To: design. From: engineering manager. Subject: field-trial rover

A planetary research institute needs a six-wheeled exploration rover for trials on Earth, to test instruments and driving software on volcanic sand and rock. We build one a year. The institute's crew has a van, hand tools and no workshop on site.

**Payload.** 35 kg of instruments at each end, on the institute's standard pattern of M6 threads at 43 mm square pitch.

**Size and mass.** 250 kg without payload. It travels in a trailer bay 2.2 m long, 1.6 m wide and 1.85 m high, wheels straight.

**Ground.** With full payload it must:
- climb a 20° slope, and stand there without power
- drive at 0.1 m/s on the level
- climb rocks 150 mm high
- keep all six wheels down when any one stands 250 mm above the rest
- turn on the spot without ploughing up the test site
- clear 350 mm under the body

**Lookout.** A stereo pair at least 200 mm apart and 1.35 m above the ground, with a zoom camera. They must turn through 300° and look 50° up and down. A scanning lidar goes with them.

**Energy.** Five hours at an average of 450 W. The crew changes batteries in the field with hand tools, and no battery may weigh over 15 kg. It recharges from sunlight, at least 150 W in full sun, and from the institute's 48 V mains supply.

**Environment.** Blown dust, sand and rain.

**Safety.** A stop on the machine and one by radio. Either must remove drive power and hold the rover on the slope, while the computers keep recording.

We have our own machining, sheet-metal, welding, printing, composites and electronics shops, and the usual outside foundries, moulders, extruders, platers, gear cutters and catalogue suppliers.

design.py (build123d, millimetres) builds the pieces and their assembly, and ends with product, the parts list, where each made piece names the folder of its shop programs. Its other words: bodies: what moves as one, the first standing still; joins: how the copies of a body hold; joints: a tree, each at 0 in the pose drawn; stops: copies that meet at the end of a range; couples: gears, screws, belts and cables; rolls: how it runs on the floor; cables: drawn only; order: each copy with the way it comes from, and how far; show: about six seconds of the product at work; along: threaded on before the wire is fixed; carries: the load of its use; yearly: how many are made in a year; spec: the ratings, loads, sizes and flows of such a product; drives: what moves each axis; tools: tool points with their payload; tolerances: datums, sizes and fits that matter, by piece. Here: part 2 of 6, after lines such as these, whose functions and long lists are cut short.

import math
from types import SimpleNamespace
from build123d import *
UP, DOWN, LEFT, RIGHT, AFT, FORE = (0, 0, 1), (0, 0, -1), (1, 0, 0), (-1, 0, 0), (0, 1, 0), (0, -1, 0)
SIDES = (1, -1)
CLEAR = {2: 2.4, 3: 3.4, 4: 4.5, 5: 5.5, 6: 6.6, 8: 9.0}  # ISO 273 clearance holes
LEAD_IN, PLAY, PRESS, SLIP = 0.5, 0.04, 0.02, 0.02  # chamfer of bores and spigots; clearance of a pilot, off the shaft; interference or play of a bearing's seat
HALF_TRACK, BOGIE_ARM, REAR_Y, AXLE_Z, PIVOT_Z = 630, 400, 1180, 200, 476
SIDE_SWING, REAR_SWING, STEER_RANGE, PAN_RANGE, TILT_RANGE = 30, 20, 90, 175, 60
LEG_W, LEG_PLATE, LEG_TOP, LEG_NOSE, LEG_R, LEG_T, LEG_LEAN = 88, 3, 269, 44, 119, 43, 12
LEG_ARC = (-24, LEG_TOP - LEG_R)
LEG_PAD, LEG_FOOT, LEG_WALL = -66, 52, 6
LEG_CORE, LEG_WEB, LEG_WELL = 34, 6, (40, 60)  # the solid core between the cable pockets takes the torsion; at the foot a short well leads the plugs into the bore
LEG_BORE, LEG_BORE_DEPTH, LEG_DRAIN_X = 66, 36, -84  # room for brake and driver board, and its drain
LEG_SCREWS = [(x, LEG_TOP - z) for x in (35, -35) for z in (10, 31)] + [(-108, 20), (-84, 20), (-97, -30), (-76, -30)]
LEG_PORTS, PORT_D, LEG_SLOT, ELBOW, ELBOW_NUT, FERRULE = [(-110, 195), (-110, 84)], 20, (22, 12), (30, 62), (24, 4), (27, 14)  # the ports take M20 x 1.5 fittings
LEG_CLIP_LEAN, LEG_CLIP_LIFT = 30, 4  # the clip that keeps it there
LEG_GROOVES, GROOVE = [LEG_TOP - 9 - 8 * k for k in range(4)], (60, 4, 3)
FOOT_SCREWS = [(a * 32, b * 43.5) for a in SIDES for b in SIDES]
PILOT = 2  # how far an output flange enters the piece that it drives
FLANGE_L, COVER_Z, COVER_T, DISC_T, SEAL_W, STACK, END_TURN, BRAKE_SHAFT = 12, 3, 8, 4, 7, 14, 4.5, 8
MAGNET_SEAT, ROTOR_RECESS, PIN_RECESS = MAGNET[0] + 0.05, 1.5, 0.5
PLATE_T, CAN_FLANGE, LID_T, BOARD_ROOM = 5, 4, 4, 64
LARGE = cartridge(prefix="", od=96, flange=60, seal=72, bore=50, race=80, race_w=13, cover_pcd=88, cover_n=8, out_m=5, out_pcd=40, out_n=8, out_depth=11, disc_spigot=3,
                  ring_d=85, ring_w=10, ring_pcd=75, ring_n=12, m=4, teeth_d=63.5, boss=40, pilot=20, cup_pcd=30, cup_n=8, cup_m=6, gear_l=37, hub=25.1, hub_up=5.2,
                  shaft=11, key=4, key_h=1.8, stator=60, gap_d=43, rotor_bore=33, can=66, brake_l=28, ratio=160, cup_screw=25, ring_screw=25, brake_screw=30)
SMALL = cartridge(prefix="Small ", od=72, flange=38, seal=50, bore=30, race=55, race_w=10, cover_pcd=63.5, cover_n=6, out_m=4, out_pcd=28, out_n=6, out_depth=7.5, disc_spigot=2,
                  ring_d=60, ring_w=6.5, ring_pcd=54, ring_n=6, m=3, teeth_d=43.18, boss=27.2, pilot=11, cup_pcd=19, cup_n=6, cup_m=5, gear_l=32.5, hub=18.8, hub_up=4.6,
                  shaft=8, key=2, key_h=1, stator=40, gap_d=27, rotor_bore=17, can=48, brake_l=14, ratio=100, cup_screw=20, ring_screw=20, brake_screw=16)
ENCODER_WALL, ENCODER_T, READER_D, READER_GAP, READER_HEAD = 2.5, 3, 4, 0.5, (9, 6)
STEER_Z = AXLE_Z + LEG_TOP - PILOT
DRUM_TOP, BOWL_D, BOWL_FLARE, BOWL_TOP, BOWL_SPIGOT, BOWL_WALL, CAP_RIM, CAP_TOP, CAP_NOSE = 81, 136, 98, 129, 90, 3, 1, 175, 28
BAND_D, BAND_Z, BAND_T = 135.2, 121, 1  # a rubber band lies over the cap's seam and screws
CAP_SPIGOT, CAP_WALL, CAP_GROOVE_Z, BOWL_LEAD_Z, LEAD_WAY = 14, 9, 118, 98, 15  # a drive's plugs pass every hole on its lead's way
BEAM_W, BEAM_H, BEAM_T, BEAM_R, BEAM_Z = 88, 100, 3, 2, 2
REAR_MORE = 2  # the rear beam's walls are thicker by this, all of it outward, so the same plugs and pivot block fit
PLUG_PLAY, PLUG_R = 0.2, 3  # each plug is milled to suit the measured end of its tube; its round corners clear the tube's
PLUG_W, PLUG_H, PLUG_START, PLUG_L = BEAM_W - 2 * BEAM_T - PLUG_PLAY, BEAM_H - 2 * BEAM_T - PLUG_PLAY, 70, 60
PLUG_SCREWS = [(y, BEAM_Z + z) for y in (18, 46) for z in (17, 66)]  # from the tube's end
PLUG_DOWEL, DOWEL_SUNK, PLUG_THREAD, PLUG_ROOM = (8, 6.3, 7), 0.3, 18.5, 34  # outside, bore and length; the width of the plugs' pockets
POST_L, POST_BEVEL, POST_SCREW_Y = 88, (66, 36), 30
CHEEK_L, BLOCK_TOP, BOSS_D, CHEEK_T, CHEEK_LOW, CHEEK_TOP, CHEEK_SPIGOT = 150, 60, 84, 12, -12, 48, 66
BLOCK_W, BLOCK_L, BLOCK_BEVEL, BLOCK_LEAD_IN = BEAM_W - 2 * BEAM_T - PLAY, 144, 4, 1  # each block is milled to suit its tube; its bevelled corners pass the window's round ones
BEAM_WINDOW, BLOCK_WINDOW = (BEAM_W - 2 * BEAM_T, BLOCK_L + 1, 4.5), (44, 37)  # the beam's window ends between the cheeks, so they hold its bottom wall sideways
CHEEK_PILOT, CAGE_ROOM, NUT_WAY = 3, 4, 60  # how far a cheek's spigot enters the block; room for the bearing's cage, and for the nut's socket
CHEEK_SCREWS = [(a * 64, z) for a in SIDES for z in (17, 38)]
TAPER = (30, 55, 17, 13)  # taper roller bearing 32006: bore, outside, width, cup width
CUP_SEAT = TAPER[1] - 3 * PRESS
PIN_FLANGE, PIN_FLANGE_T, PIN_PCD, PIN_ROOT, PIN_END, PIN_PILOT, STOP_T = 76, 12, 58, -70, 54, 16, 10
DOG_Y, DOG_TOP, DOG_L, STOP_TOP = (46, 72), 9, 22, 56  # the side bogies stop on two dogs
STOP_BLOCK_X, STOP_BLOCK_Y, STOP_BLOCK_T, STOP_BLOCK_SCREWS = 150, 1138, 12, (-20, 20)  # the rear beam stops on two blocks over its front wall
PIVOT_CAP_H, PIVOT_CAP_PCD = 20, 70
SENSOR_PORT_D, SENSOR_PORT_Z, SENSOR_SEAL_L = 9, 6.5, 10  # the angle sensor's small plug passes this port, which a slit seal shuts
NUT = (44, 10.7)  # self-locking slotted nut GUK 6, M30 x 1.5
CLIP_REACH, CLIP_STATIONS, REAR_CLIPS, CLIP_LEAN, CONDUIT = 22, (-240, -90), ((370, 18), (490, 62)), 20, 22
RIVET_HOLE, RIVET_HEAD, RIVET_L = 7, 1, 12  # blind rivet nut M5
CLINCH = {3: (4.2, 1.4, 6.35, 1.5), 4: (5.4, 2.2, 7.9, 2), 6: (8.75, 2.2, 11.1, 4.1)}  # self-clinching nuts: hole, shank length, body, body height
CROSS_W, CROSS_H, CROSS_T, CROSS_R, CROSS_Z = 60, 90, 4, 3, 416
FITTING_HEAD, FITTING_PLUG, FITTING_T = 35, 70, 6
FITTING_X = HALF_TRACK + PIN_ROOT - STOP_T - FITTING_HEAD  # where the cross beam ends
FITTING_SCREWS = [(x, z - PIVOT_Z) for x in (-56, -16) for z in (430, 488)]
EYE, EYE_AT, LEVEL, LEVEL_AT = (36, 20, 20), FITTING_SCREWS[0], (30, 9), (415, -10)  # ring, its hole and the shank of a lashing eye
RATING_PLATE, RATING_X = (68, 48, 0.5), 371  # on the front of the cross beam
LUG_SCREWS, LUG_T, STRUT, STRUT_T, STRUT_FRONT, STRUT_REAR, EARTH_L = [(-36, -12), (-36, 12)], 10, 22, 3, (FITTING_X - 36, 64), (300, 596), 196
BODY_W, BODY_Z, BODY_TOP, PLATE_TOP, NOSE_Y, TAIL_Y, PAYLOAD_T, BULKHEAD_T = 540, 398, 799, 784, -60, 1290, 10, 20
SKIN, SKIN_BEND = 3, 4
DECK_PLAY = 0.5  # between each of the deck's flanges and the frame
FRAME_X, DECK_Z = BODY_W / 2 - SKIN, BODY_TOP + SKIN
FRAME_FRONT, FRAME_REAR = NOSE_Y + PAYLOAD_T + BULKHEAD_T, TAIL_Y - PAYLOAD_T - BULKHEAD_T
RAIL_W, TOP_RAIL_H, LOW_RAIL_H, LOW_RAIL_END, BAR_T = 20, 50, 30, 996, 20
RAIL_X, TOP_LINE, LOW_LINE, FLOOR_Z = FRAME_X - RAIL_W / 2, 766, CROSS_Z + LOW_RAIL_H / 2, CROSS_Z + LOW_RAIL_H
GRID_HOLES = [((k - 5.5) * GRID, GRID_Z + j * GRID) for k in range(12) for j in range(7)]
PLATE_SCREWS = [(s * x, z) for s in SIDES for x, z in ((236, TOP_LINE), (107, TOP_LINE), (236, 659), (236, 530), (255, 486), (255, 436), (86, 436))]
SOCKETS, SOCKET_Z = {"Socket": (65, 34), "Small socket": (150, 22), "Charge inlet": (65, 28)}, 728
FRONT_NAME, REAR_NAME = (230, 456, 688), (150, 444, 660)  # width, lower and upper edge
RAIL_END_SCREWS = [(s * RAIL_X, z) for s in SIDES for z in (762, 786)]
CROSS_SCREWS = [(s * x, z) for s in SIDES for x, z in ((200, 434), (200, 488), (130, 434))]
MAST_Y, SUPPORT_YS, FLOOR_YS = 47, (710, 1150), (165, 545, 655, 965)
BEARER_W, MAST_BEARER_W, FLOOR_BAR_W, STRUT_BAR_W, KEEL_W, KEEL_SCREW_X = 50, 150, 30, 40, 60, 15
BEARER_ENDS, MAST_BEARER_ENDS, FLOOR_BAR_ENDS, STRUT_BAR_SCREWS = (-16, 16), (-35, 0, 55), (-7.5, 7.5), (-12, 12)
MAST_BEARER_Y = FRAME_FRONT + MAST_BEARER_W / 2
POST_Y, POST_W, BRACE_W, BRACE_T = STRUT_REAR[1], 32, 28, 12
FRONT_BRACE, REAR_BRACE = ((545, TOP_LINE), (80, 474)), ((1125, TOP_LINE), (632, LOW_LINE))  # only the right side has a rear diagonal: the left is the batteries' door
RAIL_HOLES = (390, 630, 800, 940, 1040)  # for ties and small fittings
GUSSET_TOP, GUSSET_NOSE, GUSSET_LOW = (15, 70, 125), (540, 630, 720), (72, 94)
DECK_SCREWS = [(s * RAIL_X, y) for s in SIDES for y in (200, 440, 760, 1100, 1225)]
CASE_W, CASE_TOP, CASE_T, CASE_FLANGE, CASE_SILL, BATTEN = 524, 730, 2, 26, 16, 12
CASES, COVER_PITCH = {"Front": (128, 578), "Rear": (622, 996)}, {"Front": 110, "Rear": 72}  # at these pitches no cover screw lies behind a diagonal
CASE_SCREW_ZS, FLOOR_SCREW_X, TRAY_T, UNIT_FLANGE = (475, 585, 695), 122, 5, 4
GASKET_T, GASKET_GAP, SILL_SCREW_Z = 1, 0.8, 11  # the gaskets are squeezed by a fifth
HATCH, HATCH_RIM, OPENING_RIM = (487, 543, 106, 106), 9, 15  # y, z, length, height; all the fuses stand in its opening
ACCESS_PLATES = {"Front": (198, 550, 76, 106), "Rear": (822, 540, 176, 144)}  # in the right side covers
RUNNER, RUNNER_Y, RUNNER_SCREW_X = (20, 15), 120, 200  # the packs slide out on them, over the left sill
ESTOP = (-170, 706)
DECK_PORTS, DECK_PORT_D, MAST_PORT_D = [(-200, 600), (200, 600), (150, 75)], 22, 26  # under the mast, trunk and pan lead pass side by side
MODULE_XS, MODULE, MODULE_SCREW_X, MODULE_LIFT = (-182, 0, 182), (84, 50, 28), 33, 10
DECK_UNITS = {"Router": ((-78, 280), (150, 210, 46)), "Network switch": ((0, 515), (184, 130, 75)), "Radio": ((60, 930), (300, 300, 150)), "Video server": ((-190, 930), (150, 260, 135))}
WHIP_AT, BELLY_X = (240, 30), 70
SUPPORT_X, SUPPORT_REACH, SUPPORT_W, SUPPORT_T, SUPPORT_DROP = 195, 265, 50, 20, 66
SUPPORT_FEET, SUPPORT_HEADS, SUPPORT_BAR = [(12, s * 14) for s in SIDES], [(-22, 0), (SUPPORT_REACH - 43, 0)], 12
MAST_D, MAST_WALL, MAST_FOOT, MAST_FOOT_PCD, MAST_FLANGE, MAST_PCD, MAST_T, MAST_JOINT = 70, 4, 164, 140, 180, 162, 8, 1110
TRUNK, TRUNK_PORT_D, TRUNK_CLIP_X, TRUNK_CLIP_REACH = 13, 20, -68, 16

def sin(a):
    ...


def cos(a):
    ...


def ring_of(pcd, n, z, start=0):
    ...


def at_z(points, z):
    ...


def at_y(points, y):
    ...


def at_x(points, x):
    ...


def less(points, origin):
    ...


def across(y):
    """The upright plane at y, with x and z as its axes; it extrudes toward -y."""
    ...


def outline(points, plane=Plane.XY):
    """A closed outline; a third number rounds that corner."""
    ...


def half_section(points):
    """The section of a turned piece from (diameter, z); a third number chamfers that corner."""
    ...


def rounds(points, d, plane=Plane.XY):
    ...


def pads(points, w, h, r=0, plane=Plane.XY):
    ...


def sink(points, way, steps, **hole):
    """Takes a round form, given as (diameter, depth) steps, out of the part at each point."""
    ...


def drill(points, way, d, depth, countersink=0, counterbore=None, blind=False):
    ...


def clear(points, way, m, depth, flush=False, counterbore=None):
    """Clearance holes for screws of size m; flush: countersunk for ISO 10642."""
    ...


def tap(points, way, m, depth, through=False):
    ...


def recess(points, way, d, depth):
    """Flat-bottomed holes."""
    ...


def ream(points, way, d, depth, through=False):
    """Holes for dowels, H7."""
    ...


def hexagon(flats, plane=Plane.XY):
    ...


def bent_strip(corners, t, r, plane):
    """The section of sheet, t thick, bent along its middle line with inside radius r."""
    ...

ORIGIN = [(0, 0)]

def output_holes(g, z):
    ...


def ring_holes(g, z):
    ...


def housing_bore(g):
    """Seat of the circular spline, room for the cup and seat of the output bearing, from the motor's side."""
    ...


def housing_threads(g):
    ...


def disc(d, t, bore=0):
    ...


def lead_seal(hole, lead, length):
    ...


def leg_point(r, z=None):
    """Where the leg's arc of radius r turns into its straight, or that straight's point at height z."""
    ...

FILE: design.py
def leg_outline(plane):
    inner, under = LEG_R - LEG_T, LEG_TOP - LEG_T
    with BuildSketch(plane) as sketch:
        with BuildLine():
            Polyline(leg_point(LEG_R), leg_point(LEG_R, -LEG_FOOT), (LEG_PAD, -LEG_FOOT), (LEG_PAD, LEG_FOOT), leg_point(inner, LEG_FOOT + 22), leg_point(inner))
            RadiusArc(leg_point(inner), (LEG_ARC[0], under), inner)
            Polyline((LEG_ARC[0], under), (LEG_NOSE, under), (LEG_NOSE, LEG_TOP), (LEG_ARC[0], LEG_TOP))
            RadiusArc((LEG_ARC[0], LEG_TOP), leg_point(LEG_R), -LEG_R)
        make_face()
        fillet(sketch.vertices().sort_by_distance((*leg_point(inner, LEG_FOOT + 22), 0))[0], 14)
    return sketch.sketch


def make_leg():
    half, mid = LEG_W / 2 - LEG_PLATE, LEG_R - LEG_T / 2
    with BuildPart() as leg:
        extrude(leg_outline(across(0)), half, both=True)
        for s in SIDES:  # cable pockets
            with BuildSketch(across(s * half)):
                with BuildLine() as way:
                    bend = CenterArc(LEG_ARC, mid, 114, 66 + LEG_LEAN)
                    Line(bend @ 1, leg_point(mid, LEG_WELL[0]))
                SlotArc(way.wire(), LEG_T - 2 * LEG_WALL)
            extrude(amount=s * (half - LEG_CORE / 2), mode=Mode.SUBTRACT)
            with BuildSketch(across(s * LEG_CORE / 2)):
                with BuildLine() as way:
                    Line(*[leg_point(mid, z) for z in LEG_WELL])
                SlotArc(way.wire(), LEG_T - 2 * LEG_WALL - 2)
            extrude(amount=s * (LEG_CORE - LEG_WEB) / 2, mode=Mode.SUBTRACT)
            tap(at_y(LEG_SCREWS, s * half), (0, -s, 0), 5, 8)
        sink([(0, 0, LEG_TOP)], DOWN, [(LARGE.flange + 1, 0), (LARGE.flange, LEAD_IN), (LARGE.flange, PILOT), (0, PILOT)], seat=True)
        clear(output_holes(LARGE, LEG_TOP - PILOT), DOWN, LARGE.out_m, LEG_T - PILOT + 1)
        sink([(LEG_PAD, 0, 0)], RIGHT, [(LEG_BORE + 1, 0), (LEG_BORE, LEAD_IN), (LEG_BORE, LEG_BORE_DEPTH), (0, LEG_BORE_DEPTH)], seat=True)
        tap(at_x(FOOT_SCREWS, LEG_PAD), RIGHT, 6, 10)
        tap([(LEG_DRAIN_X, 0, -LEG_FOOT)], UP, 5, LEG_FOOT - LEG_BORE / 2 + 0.5, through=True)
        extrude(pads([(0, z) for z in LEG_GROOVES], *GROOVE[:2], GROOVE[1] / 2, Plane.YZ.offset(LEG_NOSE)), -GROOVE[2], mode=Mode.SUBTRACT)
    return leg.part


def leg_plate(openings):
    with BuildPart() as plate:
        extrude(leg_outline(across(0)), LEG_PLATE / 2, both=True)
        extrude(openings, LEG_PLATE, both=True, mode=Mode.SUBTRACT)
        clear(at_y(LEG_SCREWS, LEG_PLATE / 2), FORE, 5, LEG_PLATE)
    return plate.part


def make_leg_port_plate():
    return leg_plate(rounds(LEG_PORTS, PORT_D + 0.3, across(0)))


def make_leg_cover():
    return leg_plate(pads(LEG_PORTS[:1], *LEG_SLOT, LEG_SLOT[1] / 2, across(0)))


def make_slot_plug():
    with BuildPart() as plug:  # lip, neck and head; origin in the middle of the plate
        for over, low, t in ((1.2, -LEG_PLATE / 2 - 1.5, 1.5), (0, -LEG_PLATE / 2, LEG_PLATE), (2, LEG_PLATE / 2, 1)):
            extrude(pads(ORIGIN, LEG_SLOT[0] + over, LEG_SLOT[1] + over, LEG_SLOT[1], Plane.XY.offset(low)), t)
    return plug.part


def elbow_lift(d):
    return d / 2 + 1


def elbow(d, reach, bore, cap=0):
    """A sealed right-angle conduit fitting: its collar lies on a plate at z = 0, its mouth points along +x. The collar's moulded seal is left off"""
    lift, stem = elbow_lift(d), -LEG_PLATE - ELBOW_NUT[1] - 2
    with BuildPart() as fitting:
        revolve(half_section([(0, stem), (PORT_D, stem, 1), (PORT_D, 0), (28, 0), (28, 2.5), (d - 2, 3.5), (d - 2, lift), (0, lift)]), Axis.Z)
        with Locations((0, 0, lift)):
            Sphere(d / 2 - 0.5)
        extrude(rounds([(0, lift)], d, Plane.YZ), reach)
        extrude(rounds([(0, lift)], d + 1.6, Plane.YZ.offset(reach - 12)), 12)
        extrude(rounds([(0, lift)], bore, Plane.YZ.offset(reach - cap)), cap - reach - 3, mode=Mode.SUBTRACT)
        extrude(rounds(ORIGIN, PORT_D - 4, Plane.XY.offset(lift)), stem - lift, mode=Mode.SUBTRACT)
    return fitting.part


def make_conduit_elbow():
    return elbow(*ELBOW, CONDUIT + 0.4)


def make_lead_elbow():
    return elbow(24, 95, 18, cap=2)  # a spare way into the leg, capped against water


def make_elbow_ferrule():
    return disc(*FERRULE, CONDUIT + 0.4)  # it squeezes the elbow's seal onto the conduit; the seal is left off


def make_elbow_nut():
    with BuildPart() as nut:
        extrude(hexagon(ELBOW_NUT[0]), ELBOW_NUT[1])
        extrude(rounds(ORIGIN, PORT_D), ELBOW_NUT[1], mode=Mode.SUBTRACT)
    return nut.part


def make_drain_plug():
    with BuildPart() as plug:  # its sintered filter is left off
        extrude(hexagon(8), 4)
        extrude(rounds(ORIGIN, 5), -6)
        extrude(rounds(ORIGIN, 2.5), 6, both=True, mode=Mode.SUBTRACT)
    return plug.part


def make_clip_spacer():
    return disc(10, LEG_CLIP_LIFT, CLEAR[5])


# ---------------------------------------------------------------- steering drums
BEAM_OVER_FACE = PIVOT_Z - STEER_Z  # the beams' origin above the steering output
PLUG_Z, BOWL_BORE = BEAM_OVER_FACE + BEAM_Z + BEAM_H / 2, BOWL_D - 2 * BOWL_WALL
CAP_SCREW_ANGLES, CAP_SCREW_Z = (45, 135, 225, 315), (BAND_Z + BOWL_TOP) / 2  # outside the O-ring, in blind holes


def make_steering_housing():
    g, base = LARGE, COVER_Z + COVER_T
    with BuildPart() as housing:
        with BuildSketch(Plane.XY.offset(base)) as plan:
            Circle(g.od / 2)
            Polygon((-36, 10), (36, 10), (36, 44), (BEAM_W / 2, PLUG_START - 6), (BEAM_W / 2, PLUG_START), (-BEAM_W / 2, PLUG_START), (-BEAM_W / 2, PLUG_START - 6), (-36, 44), align=None)
            fillet([v for v in plan.vertices() if v.Y < 50 and abs(v.X) < 40], 11)
        extrude(amount=DRUM_TOP - base)
        extrude(pads([(0, PLUG_Z)], PLUG_W, PLUG_H, PLUG_R, across(PLUG_START)), -PLUG_L)
        chamfer(housing.edges().group_by(Axis.Y)[-1], 1)
        revolve(half_section([(0, DRUM_TOP), (BOWL_SPIGOT + 1, DRUM_TOP), (BOWL_SPIGOT, DRUM_TOP - LEAD_IN), (BOWL_SPIGOT, g.can_z + 3), (g.ring_d, g.can_z + 3), *housing_bore(g)[:-1],
                              (g.race, base + LEAD_IN), (g.race + 1, base), (0, base)]), Axis.Z, mode=Mode.SUBTRACT)
        extrude(pads([(0, PLUG_START + 28)], PLUG_ROOM, 44, 11), 2 * DRUM_TOP, mode=Mode.SUBTRACT)
        housing_threads(g)
        plug_holes([(PLUG_START + y, BEAM_OVER_FACE + z) for y, z in PLUG_SCREWS])
        drill([(0, PLUG_START + PLUG_L, BOWL_LEAD_Z)], FORE, LEAD_WAY, PLUG_L)  # the drive's cable
        drill([(0, PLUG_START + PLUG_L, g.reader_z)], FORE, 10, PLUG_START + PLUG_L - 48, blind=True)  # the output encoder's reader
        drill([(0, 48, g.reader_z)], FORE, READER_D + 0.1, 16)
    return housing.part


def make_steering_bowl():
    g, spigot, groove = LARGE, BOWL_SPIGOT - 0.1, DRUM_TOP - 5
    floor, shoulder, inside = g.can_z + CAN_FLANGE, DRUM_TOP + 0.2, g.ring_pcd + 8.5
    with BuildPart() as bowl:
        revolve(half_section([(g.can + 0.6, floor), (spigot, floor, 1), (spigot, groove - 1), (BOWL_SPIGOT - 2.4, groove - 1), (BOWL_SPIGOT - 2.4, groove + 1), (spigot, groove + 1), (spigot, shoulder), (g.od, shoulder),
                              (BOWL_D, BOWL_FLARE), (BOWL_D, BAND_Z), (BAND_D, BAND_Z), (BAND_D, BOWL_TOP), (BOWL_BORE, BOWL_TOP, 1), (BOWL_BORE, BOWL_FLARE + 1.5),
                              (g.od - 4, shoulder + 2.5), (inside, shoulder + 2.5), (inside, floor + 3), (g.can + 0.6, floor + 3)]), Axis.Z)
        clear(ring_holes(g, floor + 3), DOWN, g.m, 3)
        drill([(0, BOWL_D / 2, BOWL_LEAD_Z)], FORE, LEAD_WAY, 18)
        for a in CAP_SCREW_ANGLES:
            clear([(BAND_D / 2 * cos(a), BAND_D / 2 * sin(a), CAP_SCREW_Z)], (-cos(a), -sin(a), 0), 3, BOWL_WALL + 1, flush=True)
    return bowl.part


def make_steering_cap():
    spigot, low, rim, groove = BOWL_BORE - 0.1, BOWL_TOP - CAP_SPIGOT, BOWL_TOP + CAP_RIM, CAP_GROOVE_Z
    with BuildPart() as cap:
        revolve(half_section([(spigot - 2 * CAP_WALL, low), (spigot, low, 1), (spigot, groove - 1), (BOWL_BORE - 2.4, groove - 1), (BOWL_BORE - 2.4, groove + 1), (spigot, groove + 1), (spigot, BOWL_TOP), (BAND_D, BOWL_TOP), (BAND_D, rim),
                              (CAP_NOSE, CAP_TOP), (0, CAP_TOP), (0, CAP_TOP - 8), (CAP_NOSE + 4, CAP_TOP - 8), (spigot - 2 * CAP_WALL, rim + 4)]), Axis.Z)
        fillet(cap.edges().filter_by(GeomType.CIRCLE).group_by(Axis.Z)[-1], 32)
        for a in CAP_SCREW_ANGLES:
            tap([(spigot / 2 * cos(a), spigot / 2 * sin(a), CAP_SCREW_Z)], (-cos(a), -sin(a), 0), 3, 6)
    return cap.part


def make_drum_band():
    return disc(BAND_D + 2 * BAND_T, BOWL_TOP + CAP_RIM - BAND_Z, BAND_D - 0.3)  # 130 across when free, so 4 % under its seat; drawn stretched


# ---------------------------------------------------------------- bogies
SIDE_ENDS = (PLUG_START - BOGIE_ARM, BOGIE_ARM - POST_L / 2)
REAR_ENDS = (PLUG_START - HALF_TRACK, HALF_TRACK - PLUG_START)
BEAM_TOP = BEAM_Z + BEAM_H
BEAM_LEAD_Y, BEAM_PORT_D = 110, 16  # the steering cables leave through the beam's underside


def plug_screws(ends):
    return [(end + way * y, z) for end, way in zip(ends, (1, -1)) for y, z in PLUG_SCREWS]


def plug_holes(points):
    """Dowel seats with threads under them, in both sides of a plug."""
    for s in SIDES:
        ream(at_x(points, s * PLUG_W / 2), (-s, 0, 0), PLUG_DOWEL[0], round(DOWEL_SUNK + PLUG_DOWEL[2] - (BEAM_W - PLUG_W) / 2, 2))
        tap(at_x(points, s * PLUG_W / 2), (-s, 0, 0), 6, PLUG_THREAD)


def make_plug_dowel():
    d, bore, length = PLUG_DOWEL
    with BuildPart() as sleeve:
        revolve(half_section([(bore, 0), (d, 0, 0.3), (d, length), (bore, length)]), Axis.Z)
    return sleeve.part


def bogie_tube(ends, leads, more=0):
    half, wall = BEAM_W / 2 + more, BEAM_T + more
    extrude(pads([(0, BEAM_Z + BEAM_H / 2)], 2 * half, BEAM_H + 2 * more, BEAM_R, across(ends[1])), ends[1] - ends[0])
    extrude(pads([(0, BEAM_Z + BEAM_H / 2)], BEAM_W - 2 * BEAM_T, BEAM_H - 2 * BEAM_T, plane=across(ends[1])), ends[1] - ends[0], mode=Mode.SUBTRACT)
    extrude(pads(ORIGIN, *BEAM_WINDOW), BEAM_Z + BEAM_T, mode=Mode.SUBTRACT)  # the pivot block comes in here
    extrude(rounds(ORIGIN, CHEEK_SPIGOT + 0.4, Plane.YZ), BEAM_W, both=True, mode=Mode.SUBTRACT)
    for s in SIDES:
        clear(at_x(CHEEK_SCREWS, s * half), (-s, 0, 0), 6, wall)
        ream(at_x(plug_screws(ends), s * half), (-s, 0, 0), PLUG_DOWEL[0], wall, through=True)
    drill([(0, y, BEAM_Z - more) for y in leads], UP, BEAM_PORT_D, wall, counterbore=(BEAM_PORT_D + 8, more) if more else None)  # the grommet grips 3 mm


def make_side_beam():
    with BuildPart() as beam:
        bogie_tube(SIDE_ENDS, [BEAM_LEAD_Y])
        drill([(0, y, BEAM_TOP) for y in CLIP_STATIONS], DOWN, RIVET_HOLE, BEAM_T)
        clear([(0, SIDE_ENDS[1] - POST_SCREW_Y, BEAM_TOP)], DOWN, 4, BEAM_T, flush=True)
    return beam.part


def make_rear_beam():
    with BuildPart() as beam:
        bogie_tube(REAR_ENDS, [s * BEAM_LEAD_Y for s in SIDES], REAR_MORE)
        tap([(BEAM_W / 2 + REAR_MORE, s * y, z) for s in SIDES for y, z in REAR_CLIPS], RIGHT, 5, BEAM_T + REAR_MORE, through=True)
    return beam.part


def make_middle_post():
    half, low, top = POST_L / 2, PILOT, BEAM_OVER_FACE + BEAM_TOP
    with BuildPart() as post:
        extrude(outline([(-half, low), (half, low), (half, top - POST_BEVEL[1]), (half - POST_BEVEL[0], top), (-half, top)], Plane.YZ), BEAM_W / 2, both=True)
        extrude(pads([(0, PLUG_Z)], PLUG_W, PLUG_H, PLUG_R, across(-half)), PLUG_L)
        chamfer(post.edges().group_by(Axis.Y)[0], 1)
        extrude(pads([(0, PLUG_Z + 2)], PLUG_ROOM, 62, 11, across(-half - PLUG_L)), -PLUG_L - 10, mode=Mode.SUBTRACT)
        revolve(half_section([(0, 0), (LARGE.flange - PLAY, 0, LEAD_IN), (LARGE.flange - PLAY, low), (0, low)]), Axis.Z)
        tap(output_holes(LARGE, 0), UP, LARGE.out_m, LARGE.out_depth)
        tap([(0, -half - POST_SCREW_Y, PLUG_Z + PLUG_H / 2)], DOWN, 4, 9.5)
        plug_holes([(-half - y, BEAM_OVER_FACE + z) for y, z in PLUG_SCREWS])
    return post.part


def boss_outline(length, low, top, plane):
    with BuildSketch(plane) as sketch:
        with Locations((0, (low + top) / 2)):
            RectangleRounded(length, top - low, 3)
        Circle(BOSS_D / 2)
        fillet([v for v in sketch.vertices() if abs(v.Y - low) < 0.01 and abs(v.X) < BOSS_D / 2 + 1], 9)
    return sketch.sketch


def make_pivot_block():
    half, seat, pilot = BLOCK_W / 2, BEAM_W / 2 - BEAM_T - TAPER[2], CHEEK_PILOT + 0.4
    with BuildPart() as block:
        extrude(boss_outline(BLOCK_L, BEAM_Z, BLOCK_TOP, Plane.YZ), half, both=True)
        with BuildSketch() as plan:
            Rectangle(BLOCK_W, BLOCK_L)
            chamfer(plan.vertices(), BLOCK_BEVEL)
        extrude(amount=BLOCK_TOP, both=True, mode=Mode.INTERSECT)
        with BuildSketch(Plane.XZ) as end:
            Rectangle(BLOCK_W, 2 * BLOCK_TOP)
            chamfer(end.vertices().group_by(Axis.Y)[-1], BLOCK_LEAD_IN)
        extrude(amount=BLOCK_L, both=True, mode=Mode.INTERSECT)
        extrude(pads([(s * BLOCK_WINDOW[0], BLOCK_WINDOW[1]) for s in SIDES], 22, 34, 9, Plane.YZ), half, both=True, mode=Mode.SUBTRACT)
        for s in SIDES:
            sink([(s * half, 0, 0)], (-s, 0, 0), [(CHEEK_SPIGOT + 1, 0), (CHEEK_SPIGOT, LEAD_IN), (CHEEK_SPIGOT, pilot), (TAPER[1] + 1, pilot), (CUP_SEAT, pilot + LEAD_IN), (CUP_SEAT, half - seat),
                                                  (TAPER[1] - 7, half - seat), (TAPER[1] - 7, half), (0, half)], seat=True)
            tap(at_x(CHEEK_SCREWS, s * half), (-s, 0, 0), 6, 16)
    return block.part


def pivot_cap_holes(x):
    return [(x, y, z) for y, z, _ in ring_of(PIVOT_CAP_PCD, 4, 0, 45)]


def pivot_cheek(more=0):
    """Its spigot passes the beam's wall and sits in the pivot block, so the screws take no sideways load. On a thicker wall the cheek is thinner."""
    end = -BEAM_T - CHEEK_PILOT
    extrude(boss_outline(CHEEK_L, CHEEK_LOW, CHEEK_TOP, Plane.YZ.offset(more)), CHEEK_T - more)
    revolve(half_section([(0, end), (CHEEK_SPIGOT - PLAY, end, LEAD_IN), (CHEEK_SPIGOT - PLAY, more), (0, more)]).rotate(Axis.Y, 90), Axis.X)
    clear(at_x(CHEEK_SCREWS, CHEEK_T), RIGHT, 6, CHEEK_T - more)


def seal_cheek(more=0):
    seal, end = SMALL.seal, CHEEK_T + BEAM_T + CHEEK_PILOT
    wall = end - CAGE_ROOM
    pivot_cheek(more)
    sink([(CHEEK_T, 0, 0)], RIGHT, [(seal + 1, 0), (seal, LEAD_IN), (seal, SEAL_W + 1), (seal - 3, SEAL_W + 1), (seal - 3, wall), (TAPER[1], wall), (TAPER[1], end), (0, end)], seat=True)


def cap_cheek(more=0):
    with BuildPart() as cheek:
        pivot_cheek(more)
        extrude(rounds(ORIGIN, NUT_WAY, Plane.YZ), CHEEK_T, both=True, mode=Mode.SUBTRACT)
        tap(pivot_cap_holes(CHEEK_T), RIGHT, 4, 6)
    return cheek.part


def make_pivot_cheek():
    return cap_cheek()


def make_rear_pivot_cheek():
    return cap_cheek(REAR_MORE)


def make_seal_cheek():
    with BuildPart() as cheek:  # only the rear beam has it
        seal_cheek(REAR_MORE)
    return cheek.part


def make_stop_cheek():
    low = CHEEK_LOW + 1
    with BuildPart() as cheek:
        seal_cheek()
        extrude(pads([(s * sum(DOG_Y) / 2, (low + DOG_TOP) / 2) for s in SIDES], DOG_Y[1] - DOG_Y[0], DOG_TOP - low, 2, Plane.YZ.offset(CHEEK_T)), DOG_L)
    return cheek.part


def pin_holes(z):
    return ring_of(PIN_PCD, 6, z)


def make_pivot_pin():
    d, journal, face, shoulder = TAPER[0], SMALL.flange - PLAY, PIN_ROOT + PIN_FLANGE_T, BEAM_W / 2 - BEAM_T
    with BuildPart() as pin:
        revolve(half_section([(0, PIN_ROOT - PIN_PILOT), (d - PLAY, PIN_ROOT - PIN_PILOT, 1), (d - PLAY, PIN_ROOT), (PIN_FLANGE, PIN_ROOT, LEAD_IN), (PIN_FLANGE, face, LEAD_IN), (journal, face), (journal, -shoulder, 1),
                              (d - 0.02, -shoulder), (d - 0.02, shoulder - 3.15), (d - 2.4, shoulder - 3.15), (d - 2.4, shoulder), (d - 0.02, shoulder), (d - 0.02, PIN_END, 1.2), (0, PIN_END)]), Axis.Z)  # M30 x 1.5 at its end
        clear(pin_holes(face), DOWN, 6, PIN_FLANGE_T, counterbore=(11, 6.5))
        recess([(0, 0, PIN_END)], DOWN, MAGNET_SEAT, PIN_RECESS)  # it centres the magnet
    return pin.part


def pin_seat():
    extrude(rounds(ORIGIN, PIN_FLANGE), STOP_T)
    extrude(rounds(ORIGIN, TAPER[0] + 0.4), STOP_T, mode=Mode.SUBTRACT)
    clear(pin_holes(STOP_T), DOWN, 6, STOP_T)


def make_side_stop_plate():
    root, tip = [(y * cos(SIDE_SWING) - DOG_TOP * sin(SIDE_SWING), y * sin(SIDE_SWING) + DOG_TOP * cos(SIDE_SWING)) for y in (TAPER[0], DOG_Y[1] + 4)]
    ear = [root, (*tip, 2), (tip[0], STOP_TOP, 6)]  # at the end of the swing a dog lies flat on it
    with BuildPart() as plate:
        extrude(outline(ear + [(-p[0], *p[1:]) for p in ear[::-1]]), STOP_T)
        pin_seat()
    return plate.part


def make_pivot_shim():
    with BuildPart() as shim:
        pin_seat()
    return shim.part

def make_stop_block():
    def foot(x):
        """The top of the rear beam at the end of its swing."""
        return (x, PIVOT_Z + (BEAM_TOP + REAR_MORE + (STOP_BLOCK_X + x) * sin(REAR_SWING)) / cos(REAR_SWING) - BODY_TOP + BAR_T, 2)

    with BuildPart() as block:  # hangs from z = 0
        extrude(outline([(-35, 0), (-35, -20, 10), foot(15), foot(40), (40, 0)], across(0)), STOP_BLOCK_T / 2, both=True)
        tap([(x, 0, 0) for x in STOP_BLOCK_SCREWS], DOWN, 6, 12)
    return block.part


def make_pivot_cap():
    with BuildPart() as cap:
        revolve(half_section([(60, 0), (BOSS_D, 0), (BOSS_D, PIVOT_CAP_H, 1.5), (0, PIVOT_CAP_H), (0, PIVOT_CAP_H - 4), (36.1, PIVOT_CAP_H - 4), (36.1, PIVOT_CAP_H - 8, LEAD_IN), (60, PIVOT_CAP_H - 8)]), Axis.Z)
        clear(ring_of(PIVOT_CAP_PCD, 4, PIVOT_CAP_H, 45), DOWN, 4, PIVOT_CAP_H, flush=True)
        drill([(0, -BOSS_D / 2, SENSOR_PORT_Z)], AFT, SENSOR_PORT_D, 13)  # the sensor's lead
    return cap.part


def make_sensor_seal():
    return lead_seal(SENSOR_PORT_D, THIN, SENSOR_SEAL_L)


def make_angle_sensor():
    return disc(36, 15)


def taper_cone_line(gap):
    return [(47 + gap, 0), (51.5 + gap, TAPER[3])]


def make_taper_cup():
    with BuildPart() as cup:
        revolve(half_section([*taper_cone_line(0.1), (TAPER[1], TAPER[3]), (TAPER[1], 0, 1)]), Axis.Z)
    return cup.part


def make_taper_cone():
    with BuildPart() as cone:  # rollers and cage are drawn as one with it
        revolve(half_section([(TAPER[0], 0), (38, 0), (38, 1), (47.35, 1), taper_cone_line(0)[1], (50, TAPER[2] - 2), (42, TAPER[2] - 2), (42, TAPER[2]), (TAPER[0], TAPER[2], 1)]), Axis.Z)
    return cone.part


def make_slotted_nut():
    (d, h), body = NUT, 7.7
    with BuildPart() as nut:  # the nylon ring in its collar is drawn as one with it
        revolve(half_section([(TAPER[0], 0), (d, 0, 2), (d, body, 0.5), (d - 5, body), (d - 5, h, 1), (TAPER[0], h)]), Axis.Z)
        with Locations((0, 0, body / 2)), PolarLocations(d / 2, 4):
            Box(4, 5, body, mode=Mode.SUBTRACT)
    return nut.part


def make_rivet_nut():
    body, neck = RIVET_HOLE - 0.1, 6.5
    with BuildPart() as nut:  # drawn before its neck folds
        revolve(half_section([(5, -RIVET_L), (body, -RIVET_L, 0.4), (body, 0), (10, 0), (10, RIVET_HEAD), (5.6, RIVET_HEAD), (5.6, -neck), (5, -neck)]), Axis.Z)
    return nut.part


def clinch_nut(m):
    hole, shank, body, h = CLINCH[m]
    with BuildPart() as nut:  # its knurled shank is pressed into the sheet's back, z = 0
        revolve(half_section([(m, -shank), (hole + 0.06, -shank, 0.2), (hole + 0.06, 0), (body, 0), (body, h, 0.3), (m, h)]), Axis.Z)
    return nut.part


def make_hatch_nut():
    return clinch_nut(3)


def make_deck_nut():
    return clinch_nut(4)


def make_rim_nut():
    return clinch_nut(6)


def clip_axis(d, reach):
    return (reach, d / 2 + 1.8)


def p_clip(d, reach, width):
    with BuildPart() as clip:  # the screw stands at the origin, the loop at +x; band and rubber lining are one
        with BuildSketch(across(width / 2)):
            with Locations(clip_axis(d, reach)):
                Circle(clip_axis(d, reach)[1])
            with Locations((-7, 0)):
                Rectangle(reach + 7, 3, align=Align.MIN)
            with Locations(clip_axis(d, reach)):
                Circle(d / 2 + 0.3, mode=Mode.SUBTRACT)
        extrude(amount=width)
        clear([(0, 0, 3)], DOWN, 5, 3)
    return clip.part


def make_conduit_clip():
    return p_clip(CONDUIT, CLIP_REACH, 14)


def make_trunk_clip():
    return p_clip(TRUNK, TRUNK_CLIP_REACH, 12)


FITTING_LOW = CROSS_Z - PIVOT_Z


def make_pivot_fitting():
    w, low = CROSS_W / 2 + FITTING_T, FITTING_LOW
    plug = (CROSS_W - 2 * CROSS_T - PLUG_PLAY, CROSS_H - 2 * CROSS_T - PLUG_PLAY)
    with BuildPart() as fitting:  # origin on the pivot's axis at the cross beam's end
        extrude(outline([(-w, low, 8), (w, low, 8), (w, 44, 22), (-w, 44, 22)], Plane.YZ), FITTING_HEAD)
        extrude(pads([(0, FITTING_LOW + CROSS_H / 2)], *plug, PLUG_R, Plane.YZ), -FITTING_PLUG)
        chamfer(fitting.edges().group_by(Axis.X)[0], 1)
        sink([(FITTING_HEAD, 0, 0)], RIGHT, [(TAPER[0] + 1, 0), (TAPER[0], LEAD_IN), (TAPER[0], 7), (0, 7)], seat=True)
        tap([(FITTING_HEAD, y, z) for y, z, _ in pin_holes(0)], RIGHT, 6, 16)
        for s in SIDES:
            tap(at_y(FITTING_SCREWS, s * plug[0] / 2), (0, -s, 0), 8, 12)
        tap(at_z(LUG_SCREWS, FITTING_LOW + CROSS_T + PLUG_PLAY / 2), UP, 6, 12)
    return fitting.part


def make_fitting_plate():
    low, top = FITTING_LOW, FITTING_LOW + CROSS_H + 3
    with BuildPart() as plate:
        extrude(outline([(0, low), (0, top), (-FITTING_PLUG, top, 10), (-FITTING_PLUG, low, 10)], across(0)), FITTING_T / 2, both=True)
        extrude(rounds([(-FITTING_PLUG - 6, (low + top) / 2 - 2)], 40, across(0)), FITTING_T, both=True, mode=Mode.SUBTRACT)
        clear(at_y(FITTING_SCREWS, FITTING_T / 2), FORE, 8, FITTING_T)
    return plate.part


def make_lashing_eye():
    d, hole, shank = EYE
    with BuildPart() as eye:
        revolve(half_section([(0, -shank), (8, -shank, 0.8), (8, 0), (20, 0), (20, 3), (14, 6), (0, 6)]), Axis.Z)
        with Locations(Pos(0, 0, d / 2 + 1) * Rot(0, 90, 0)):
            Torus((d + hole) / 4, (d - hole) / 4)
    return eye.part


def make_rating_plate():
    with BuildPart() as plate:
        extrude(pads(ORIGIN, *RATING_PLATE[:2], 2, across(0)), RATING_PLATE[2])
    return plate.part


def make_spirit_level():
    d, h = LEVEL
    with BuildPart() as level:
        revolve(half_section([(0, 0), (d, 0), (d, h, 1), (d - 10, h), (d - 10, h - 1), (0, h - 1)]), Axis.Z)
    return level.part


# ---------------------------------------------------------------- chassis
CROSS_AT = (0, 0, CROSS_Z + CROSS_H / 2)
RAIL_NOSE_SCREWS = [(s * RAIL_X, LOW_LINE) for s in SIDES]
KEEL_Z = FLOOR_Z - 1.5 * BAR_T
KEEL_END_SCREWS = [(s * KEEL_SCREW_X, KEEL_Z) for s in SIDES]
KEEL_TOP_SCREWS = [(s * KEEL_SCREW_X, FLOOR_YS[-1]) for s in SIDES]
BAR_L = 2 * (FRAME_X - RAIL_W)
BEARER_SCREW_YS = [y + k for y in SUPPORT_YS for k in BEARER_ENDS] + [MAST_BEARER_Y + k for k in MAST_BEARER_ENDS]
FLOOR_SCREW_YS = [y + k for y in FLOOR_YS for k in FLOOR_BAR_ENDS]
STRUT_L = math.dist(STRUT_FRONT, STRUT_REAR)
EARTH_AT = Vector(*STRUT_FRONT) + (Vector(*STRUT_REAR) - Vector(*STRUT_FRONT)) * (EARTH_L / STRUT_L)
BLOCK_SCREWS = [(s * (STOP_BLOCK_X + x), STOP_BLOCK_Y) for s in SIDES for x in STOP_BLOCK_SCREWS]
MODULE_SCREWS = [(x + s * MODULE_SCREW_X, FRAME_FRONT - BULKHEAD_T / 2) for x in MODULE_XS for s in SIDES]
SUPPORT_SCREWS = [(s * (SUPPORT_X + x), y0 + y) for s in SIDES for y0 in SUPPORT_YS for x, y in SUPPORT_FEET]
MAST_SCREWS = [(x, MAST_Y + y) for x, y, _ in ring_of(MAST_FOOT_PCD, 6, 0)]


def unit_screws(at, size):
    """A bought box stands on a flange at each end."""
    return [(at[0] + a * round(0.35 * size[0]), at[1] + b * (size[1] / 2 + 14)) for a in SIDES for b in SIDES]


DECK_NUTS = [p for unit in DECK_UNITS.values() for p in unit_screws(*unit)]


def make_cross_beam():
    with BuildPart() as beam:
        extrude(pads(ORIGIN, CROSS_W, CROSS_H, CROSS_R, Plane.YZ), FITTING_X, both=True)
        extrude(pads(ORIGIN, CROSS_W - 2 * CROSS_T, CROSS_H - 2 * CROSS_T, plane=Plane.YZ), FITTING_X, both=True, mode=Mode.SUBTRACT)
        for s in SIDES:
            clear(less(at_y([(k * (FITTING_X + x), PIVOT_Z + z) for k in SIDES for x, z in FITTING_SCREWS], s * CROSS_W / 2), CROSS_AT), (0, -s, 0), 8, CROSS_T)
            clear([(s * (FITTING_X + x), y, -CROSS_H / 2) for x, y in LUG_SCREWS], UP, 6, CROSS_T)
        for screws, s in ((CROSS_SCREWS, -1), (RAIL_NOSE_SCREWS, 1)):  # each screw goes in through a larger hole in the far wall
            clear(less(at_y(screws, s * CROSS_W / 2), CROSS_AT), (0, -s, 0), 8, CROSS_T)
            drill(less(at_y(screws, -s * CROSS_W / 2), CROSS_AT), (0, s, 0), 15, CROSS_T)
    return beam.part


def bulkhead(windows):
    """Both bulkheads: origin at the middle of the lower edge, on the outer face; the frame lies at +y."""
    o, h = (0, 0, BODY_Z), BODY_TOP - BODY_Z
    extrude(outline([(-FRAME_X, 0, 3), (FRAME_X, 0, 3), (FRAME_X, h, SKIN_BEND), (-FRAME_X, h, SKIN_BEND)], across(0)), -BULKHEAD_T)
    for x, z, w, tall in windows:
        extrude(pads([(x, z - BODY_Z)], w, tall, 20, across(0)), -BULKHEAD_T, mode=Mode.SUBTRACT)
    tap(less(at_y(PLATE_SCREWS, 0), o), AFT, 6, BULKHEAD_T, through=True)
    clear(less(at_y(RAIL_END_SCREWS, 0), o), AFT, 8, BULKHEAD_T, flush=True)
    return o


def make_front_bulkhead():
    with BuildPart() as frame:
        o = bulkhead([(0, 629, 440, 242), (0, 470, 300, 44)])
        tap(less(at_y(CROSS_SCREWS, 0), o), AFT, 8, BULKHEAD_T, through=True)
        tap([(x, BULKHEAD_T / 2, BODY_TOP - BODY_Z) for x, _ in MODULE_SCREWS], DOWN, 4, 11)
        for s in SIDES:
            tap([(s * FRAME_X, BULKHEAD_T / 2, z - BODY_Z) for z in GUSSET_NOSE], (-s, 0, 0), 5, 10)
    return frame.part


def make_rear_bulkhead():
    with BuildPart() as frame:
        o = bulkhead([(0, 655, 440, 190), *[(s * 145, 492, 150, 76) for s in SIDES]])
        clear(less(at_y(KEEL_END_SCREWS, 0), o), AFT, 8, BULKHEAD_T, flush=True)
        tap([(x, 0, PIVOT_Z - BODY_Z + z) for x, z, _ in pin_holes(0)], AFT, 6, BULKHEAD_T, through=True)
        extrude(rounds([(0, PIVOT_Z - BODY_Z)], TAPER[0] + 0.4, across(0)), -BULKHEAD_T, mode=Mode.SUBTRACT)
    return frame.part


def name_screws(plate):
    return [(s * (plate[0] / 2 - 8), z) for s in SIDES for z in (plate[1] + 8, plate[2] - 8)]


def payload_plate(name, sockets):
    """Origin at the middle of the lower edge, on the outer face. The M6 grid takes the payloads."""
    o, h = (0, 0, BODY_Z), PLATE_TOP - BODY_Z
    extrude(pads([(0, h / 2)], BODY_W, h, 3, across(0)), -PAYLOAD_T)
    free = [p for p in GRID_HOLES if all(math.dist(p, q) > 11 for q in PLATE_SCREWS + name_screws(name))]
    tap(less(at_y(free, 0), o), AFT, 6, PAYLOAD_T, through=True)
    clear(less(at_y(PLATE_SCREWS, 0), o), AFT, 6, PAYLOAD_T, flush=True)
    tap(less(at_y(name_screws(name), 0), o), AFT, 4, PAYLOAD_T, through=True)
    for x, d in sockets:
        extrude(rounds([(x, SOCKET_Z - BODY_Z)], d - 8, across(0)), -PAYLOAD_T, mode=Mode.SUBTRACT)
    return o


FRONT_SOCKETS = [(s * x, d) for x, d in (SOCKETS["Socket"], SOCKETS["Small socket"]) for s in SIDES]
REAR_SOCKETS = [(s * SOCKETS[name][0], SOCKETS[name][1]) for name, s in (("Socket", 1), ("Charge inlet", -1), ("Small socket", -1))]
ESTOP_SCREWS = [(-ESTOP[0] + a * 26, ESTOP[1] + 26) for a in SIDES]


def make_front_plate():
    with BuildPart() as plate:
        payload_plate(FRONT_NAME, FRONT_SOCKETS)
    return plate.part


def make_rear_plate():
    with BuildPart() as plate:
        o = payload_plate(REAR_NAME, REAR_SOCKETS)
        tap(less(at_y(ESTOP_SCREWS, 0), o), AFT, 4, PAYLOAD_T, through=True)
        drill(less([(-ESTOP[0], 0, ESTOP[1])], o), AFT, 10, PAYLOAD_T)  # the stop button's cable
    return plate.part


def name_plate(size):
    w, low, high = size
    with BuildPart() as plate:
        extrude(pads([(0, (high - low) / 2)], w, high - low, 2, across(0)), 2)
        clear(less(at_y(name_screws(size), 0), (0, 0, low)), FORE, 4, 2)
    return plate.part


def make_front_name_plate():
    return name_plate(FRONT_NAME)


def make_rear_name_plate():
    return name_plate(REAR_NAME)


def top_rail(s):
    o, length, out = (s * RAIL_X, FRAME_FRONT, BODY_TOP - TOP_RAIL_H / 2), FRAME_REAR - FRAME_FRONT, s * FRAME_X
    with BuildPart() as rail:
        extrude(pads(ORIGIN, RAIL_W, TOP_RAIL_H, SKIN_BEND, across(0)), -length)
        for y, way in ((FRAME_FRONT, AFT), (FRAME_REAR, FORE)):
            tap(less([(x, y, z) for x, z in RAIL_END_SCREWS if x * s > 0], o), way, 8, 17)
        clear(less([(out, y, BODY_TOP - BAR_T / 2) for y in BEARER_SCREW_YS], o), (-s, 0, 0), 6, RAIL_W, flush=True)
        tap(less([(out, y, TOP_LINE) for y in [FRONT_BRACE[0][0], POST_Y] + [REAR_BRACE[0][0]] * (s < 0)], o), (-s, 0, 0), 6, 13)
        tap(less([(out, y, TOP_LINE) for y in GUSSET_TOP + RAIL_HOLES], o), (-s, 0, 0), 5, 10)
        tap(less([(x, y, BODY_TOP) for x, y in DECK_SCREWS if x * s > 0], o), DOWN, 5, 10)
    return rail.part


def make_left_top_rail():
    return top_rail(1)


def make_right_top_rail():
    return top_rail(-1)


def low_rail(s):
    o, out = (s * RAIL_X, CROSS_W / 2, LOW_LINE), s * FRAME_X
    with BuildPart() as rail:
        extrude(pads(ORIGIN, RAIL_W, LOW_RAIL_H, plane=across(0)), CROSS_W / 2 - LOW_RAIL_END)
        tap([(0, 0, 0)], AFT, 8, 18)
        clear(less([(out, y, FLOOR_Z - BAR_T / 2) for y in FLOOR_SCREW_YS], o), (-s, 0, 0), 6, RAIL_W, flush=True)
        tap(less([(out, y, LOW_LINE) for y in [POST_Y] + [REAR_BRACE[1][0]] * (s < 0)], o), (-s, 0, 0), 6, 13)
        tap(less([(out, y, LOW_LINE) for y in GUSSET_LOW], o), (-s, 0, 0), 5, 10)
        tap([(0, POST_Y + k - o[1], -LOW_RAIL_H / 2) for k in STRUT_BAR_SCREWS], UP, 6, 12)
    return rail.part


def make_left_low_rail():
    return low_rail(1)


def make_right_low_rail():
    return low_rail(-1)


def cross_bar(width, ends):
    """A flat bar between two rails, origin in the middle of its top."""
    extrude(pads(ORIGIN, BAR_L, width), -BAR_T)
    for s in SIDES:
        tap([(s * BAR_L / 2, y, -BAR_T / 2) for y in ends], (-s, 0, 0), 6, 16)


def make_floor_bar():
    with BuildPart() as bar:
        cross_bar(FLOOR_BAR_W, FLOOR_BAR_ENDS)
        tap([(s * x, 0, 0) for s in SIDES for x in (FLOOR_SCREW_X, BELLY_X)], DOWN, 6, BAR_T, through=True)
        tap([(s * KEEL_SCREW_X, 0, 0) for s in SIDES], DOWN, 8, BAR_T, through=True)
    return bar.part


def make_deck_bearer():
    with BuildPart() as bar:
        cross_bar(BEARER_W, BEARER_ENDS)
        clear([(s * (SUPPORT_X + x), y, 0) for s in SIDES for x, y in SUPPORT_FEET], DOWN, 6, BAR_T)
        clear([(x, y - SUPPORT_YS[1], 0) for x, y in BLOCK_SCREWS], DOWN, 6, BAR_T, flush=True)
    return bar.part


def make_mast_bearer():
    with BuildPart() as bar:
        cross_bar(MAST_BEARER_W, MAST_BEARER_ENDS)
        extrude(pads([(s * 155, 0) for s in SIDES], 120, 100, 15), -BAR_T, mode=Mode.SUBTRACT)
        tap([(x, y - MAST_BEARER_Y, 0) for x, y in MAST_SCREWS], DOWN, 8, BAR_T, through=True)
        tap([(WHIP_AT[0], WHIP_AT[1] - MAST_BEARER_Y, 0)], DOWN, 6, BAR_T, through=True)
        drill([(0, MAST_Y - MAST_BEARER_Y, 0)], DOWN, 28, BAR_T)
    return bar.part


KEEL_START = FLOOR_YS[-1] - FLOOR_BAR_W / 2


def make_keel():
    with BuildPart() as keel:
        extrude(pads(ORIGIN, KEEL_W, BAR_T, plane=across(0)), KEEL_START - FRAME_REAR)
        tap([(x, FRAME_REAR - KEEL_START, 0) for x, _ in KEEL_END_SCREWS], FORE, 8, 17)
        clear([(x, y - KEEL_START, BAR_T / 2) for x, y in KEEL_TOP_SCREWS], DOWN, 8, BAR_T)
    return keel.part


def make_strut_bar():
    with BuildPart() as bar:
        extrude(pads(ORIGIN, 2 * STRUT_REAR[0] + 30, STRUT_BAR_W), -BAR_T)
        clear([(s * RAIL_X, k, 0) for s in SIDES for k in STRUT_BAR_SCREWS], DOWN, 6, BAR_T)
        tap([(s * STRUT_REAR[0], 0, 0) for s in SIDES], DOWN, 8, BAR_T, through=True)
    return bar.part


def make_strut_lug():
    with BuildPart() as lug:
        extrude(pads([(0, 26)], 32, 108, 10), -LUG_T)
        clear([(0, y, 0) for _, y in LUG_SCREWS], DOWN, 6, LUG_T)
        tap([(0, STRUT_FRONT[1], 0)], DOWN, 8, LUG_T, through=True)
    return lug.part


def make_strut():
    with BuildPart() as strut:
        extrude(pads([(0, STRUT / 2)], STRUT, STRUT, STRUT_T, Plane.YZ.offset(-12)), STRUT_L + 24)
        extrude(pads([(0, STRUT / 2)], STRUT - 2 * STRUT_T, STRUT - 2 * STRUT_T, plane=Plane.YZ.offset(-12)), STRUT_L + 24, mode=Mode.SUBTRACT)
        clear([(x, 0, STRUT) for x in (0, STRUT_L)], DOWN, 8, STRUT)
        clear([(EARTH_L, 0, STRUT)], DOWN, 6, STRUT)  # the left one carries the earthing strap
    return strut.part


def brace(length, width):
    """A perforated bar with a screw at each end, one of them at the origin."""
    slots = round(length / 45) - 1
    with BuildPart() as bar:
        extrude(pads([(length / 2, 0)], length + 30, width, 9), BRACE_T)
        extrude(pads([(length * (k + 1) / (slots + 1), 0) for k in range(slots)], 24, 9, 4.5), BRACE_T, mode=Mode.SUBTRACT)
        clear([(x, 0, BRACE_T) for x in (0, length)], DOWN, 6, BRACE_T)
    return bar.part


def make_side_post():
    return brace(TOP_LINE - LOW_LINE, POST_W)


def make_front_diagonal():
    return brace(math.dist(*FRONT_BRACE), BRACE_W)


def make_rear_diagonal():
    return brace(math.dist(*REAR_BRACE), BRACE_W)


def make_packer():
    return disc(26, SKIN, CLEAR[6])


GUSSET_SCREWS = [(y, TOP_LINE) for y in GUSSET_TOP] + [(FRAME_FRONT - BULKHEAD_T / 2, z) for z in GUSSET_NOSE] + [(y, LOW_LINE) for y in GUSSET_LOW]


def make_nose_gusset():
    front, over = FRAME_FRONT - BULKHEAD_T, CROSS_Z + CROSS_H + 2
    edge = [(front, PLATE_TOP - 0.5), (150, PLATE_TOP - 0.5, 2), (150, 740, 10), (106, 520, 30), (106, CROSS_Z, 3), (CROSS_W / 2 + 2, CROSS_Z, 3), (CROSS_W / 2 + 2, over, 3), (front, over)]
    with BuildPart() as gusset:
        extrude(outline([(p[0], p[1] - CROSS_Z, *p[2:]) for p in edge], Plane.YZ), SKIN / 2, both=True)
        extrude(pads([(44, 617 - CROSS_Z)], 72, 180, 18, Plane.YZ), SKIN, both=True, mode=Mode.SUBTRACT)
        clear(less(at_x(GUSSET_SCREWS, SKIN / 2), (0, 0, CROSS_Z)), RIGHT, 5, SKIN)
        clear(less(at_x(FRONT_BRACE[1:], SKIN / 2), (0, 0, CROSS_Z)), RIGHT, 6, SKIN)
    return gusset.part


DECK_LINE = [(s * (FRAME_X + DECK_PLAY + SKIN / 2), z) for s, z in ((-1, PLATE_TOP - BODY_TOP), (-1, SKIN / 2), (1, SKIN / 2), (1, PLATE_TOP - BODY_TOP))]


def make_deck():
    with BuildPart() as deck:  # origin under its top, above the side pivots
        extrude(bent_strip(DECK_LINE, SKIN, SKIN_BEND, across(TAIL_Y - PAYLOAD_T)), TAIL_Y - NOSE_Y - 2 * PAYLOAD_T)
        for points, m in ((DECK_SCREWS, 5), (SUPPORT_SCREWS + [WHIP_AT], 6), (MAST_SCREWS, 8), (MODULE_SCREWS, 4)):
            clear(at_z(points, SKIN), DOWN, m, SKIN)
        drill(at_z(DECK_PORTS, SKIN), DOWN, DECK_PORT_D, SKIN)
        drill([(0, MAST_Y, SKIN)], DOWN, MAST_PORT_D, SKIN)
        drill(at_z(DECK_NUTS, SKIN), DOWN, CLINCH[4][0], SKIN)
    return deck.part


# ---------------------------------------------------------------- equipment cases: origin under the middle of the floor
CASE_H, TUB_X, CASE_IN = CASE_TOP - FLOOR_Z, CASE_W / 2 - CASE_T - GASKET_GAP, CASE_W / 2 - 2 * CASE_T - GASKET_GAP
TUB_LINE = [(s * (CASE_IN + CASE_T / 2), z) for s, z in ((-1, CASE_H), (-1, CASE_T / 2), (1, CASE_T / 2), (1, CASE_H))]
END_LINE = [(s * (CASE_IN - SKIN / 2), y) for s, y in ((-1, CASE_FLANGE), (-1, SKIN / 2), (1, SKIN / 2), (1, CASE_FLANGE))]
END_SCREW_Y, BATTEN_H, END_CORNER = CASE_FLANGE - 8, BATTEN + 4, CASE_T + 0.5
BATTERY_Y = (FLOOR_YS[2] + FLOOR_YS[3]) / 2
RUNNER_SCREWS = [(a * RUNNER_SCREW_X, BATTERY_Y + b * RUNNER_Y) for a in SIDES for b in SIDES]


def corner_screws(y, z, length, height):
    return [(y + a * (length / 2 - 7), z + b * (height / 2 - 7)) for a in SIDES for b in SIDES]


def opening(y, z, length, height):
    rim, corner = (HATCH_RIM, 14) if (length, height) == HATCH[2:] else (OPENING_RIM, 8)
    return pads([(y, z)], length - 2 * rim, height - 2 * rim, corner, Plane.YZ)


def case_size(case):
    """Middle and length, and where the battens are screwed to the tub and to the lid."""
    y0, y1 = CASES[case]
    return (y0 + y1) / 2, y1 - y0, [k * COVER_PITCH[case] for k in (-1.5, -0.5, 0.5, 1.5)], [k * (y1 - y0) / 5 for k in (-2, 0, 2)]


def case_side_screws(case):
    _, length, battens, _ = case_size(case)
    return [(k * (length / 2 - END_SCREW_Y), z - FLOOR_Z) for k in SIDES for z in CASE_SCREW_ZS] + [(y, CASE_H - BATTEN_H / 2) for y in battens]


def sill_screws(case):
    return [(y, SILL_SCREW_Z) for y in case_size(case)[2]]


def case_floor_screws(case):
    mid, length, *_ = case_size(case)
    return [(s * FLOOR_SCREW_X, y - mid) for s in SIDES for y in FLOOR_YS if abs(y - mid) < length / 2]


def side_opening(case):
    """Packs and boxes come out here"""
    top = CASE_H - BATTEN_H - 2
    return pads([(0, (CASE_SILL + top) / 2)], case_size(case)[1] - 2 * CASE_FLANGE - 4, top - CASE_SILL, 10, Plane.YZ)


def tub(case):
    mid, length, *_ = case_size(case)
    with BuildPart() as sheet:
        extrude(bent_strip(TUB_LINE, CASE_T, CASE_T, across(length / 2)), length)
        extrude(side_opening(case), TUB_X, both=True, mode=Mode.SUBTRACT)
        clear(at_z(case_floor_screws(case), CASE_T), DOWN, 6, CASE_T)
        if case == "Rear":
            clear([(x, y - mid, CASE_T) for x, y in RUNNER_SCREWS], DOWN, 4, CASE_T)
        for s in SIDES:
            clear(at_x(case_side_screws(case), s * TUB_X), (-s, 0, 0), 3, CASE_T)
            drill(at_x(sill_screws(case), s * TUB_X), (-s, 0, 0), CLINCH[3][0], CASE_T)
    return sheet.part


def make_front_tub():
    return tub("Front")


def make_rear_tub():
    return tub("Rear")


def side_cover(case):
    """Origin under the middle of its inner face; +x points outward."""
    extrude(pads([(0, (CASE_H + 1) / 2)], case_size(case)[1], CASE_H - 1, 2, Plane.YZ), CASE_T)
    clear(at_x(case_side_screws(case) + sill_screws(case), CASE_T), RIGHT, 3, CASE_T)


def make_front_cover():
    with BuildPart() as cover:
        side_cover("Front")
    return cover.part


def make_rear_cover():
    with BuildPart() as cover:
        side_cover("Rear")
    return cover.part


def right_cover(case, *plates):
    with BuildPart() as cover:
        side_cover(case)
        for y, z, *size in plates:
            place = (case_size(case)[0] - y, z - FLOOR_Z, *size)
            extrude(opening(*place), CASE_T, mode=Mode.SUBTRACT)
            drill(at_x(corner_screws(*place), CASE_T), RIGHT, CLINCH[3][0], CASE_T)
    return cover.part


def make_hatch_cover():
    return right_cover("Front", HATCH, ACCESS_PLATES["Front"])


def make_right_rear_cover():
    return right_cover("Rear", ACCESS_PLATES["Rear"])


def access_plate(case):
    size = ACCESS_PLATES[case][2:]
    with BuildPart() as plate:
        extrude(pads(ORIGIN, *size, 4, Plane.YZ), -CASE_T)
        clear(at_x(corner_screws(0, 0, *size), 0), RIGHT, 3, CASE_T)
    return plate.part


def make_front_access_plate():
    return access_plate("Front")


def make_rear_access_plate():
    return access_plate("Rear")


def gasket(outside, inside, screws):
    with BuildPart() as frame:
        extrude(outside, GASKET_T / 2, both=True)
        extrude(inside, GASKET_T, both=True, mode=Mode.SUBTRACT)
        extrude(rounds(screws, CLEAR[3], Plane.YZ), GASKET_T, both=True, mode=Mode.SUBTRACT)
    return frame.part


def cover_gasket(case):
    low = 2 * CASE_T
    return gasket(pads([(0, (low + CASE_H) / 2)], case_size(case)[1], CASE_H - low, 2, Plane.YZ), side_opening(case), case_side_screws(case) + sill_screws(case))


def make_front_gasket():
    return cover_gasket("Front")


def make_rear_gasket():
    return cover_gasket("Rear")


def make_hatch_gasket():
    place = (0, 0, *HATCH[2:])
    return gasket(pads(ORIGIN, *HATCH[2:], 6, Plane.YZ), opening(*place), corner_screws(*place))
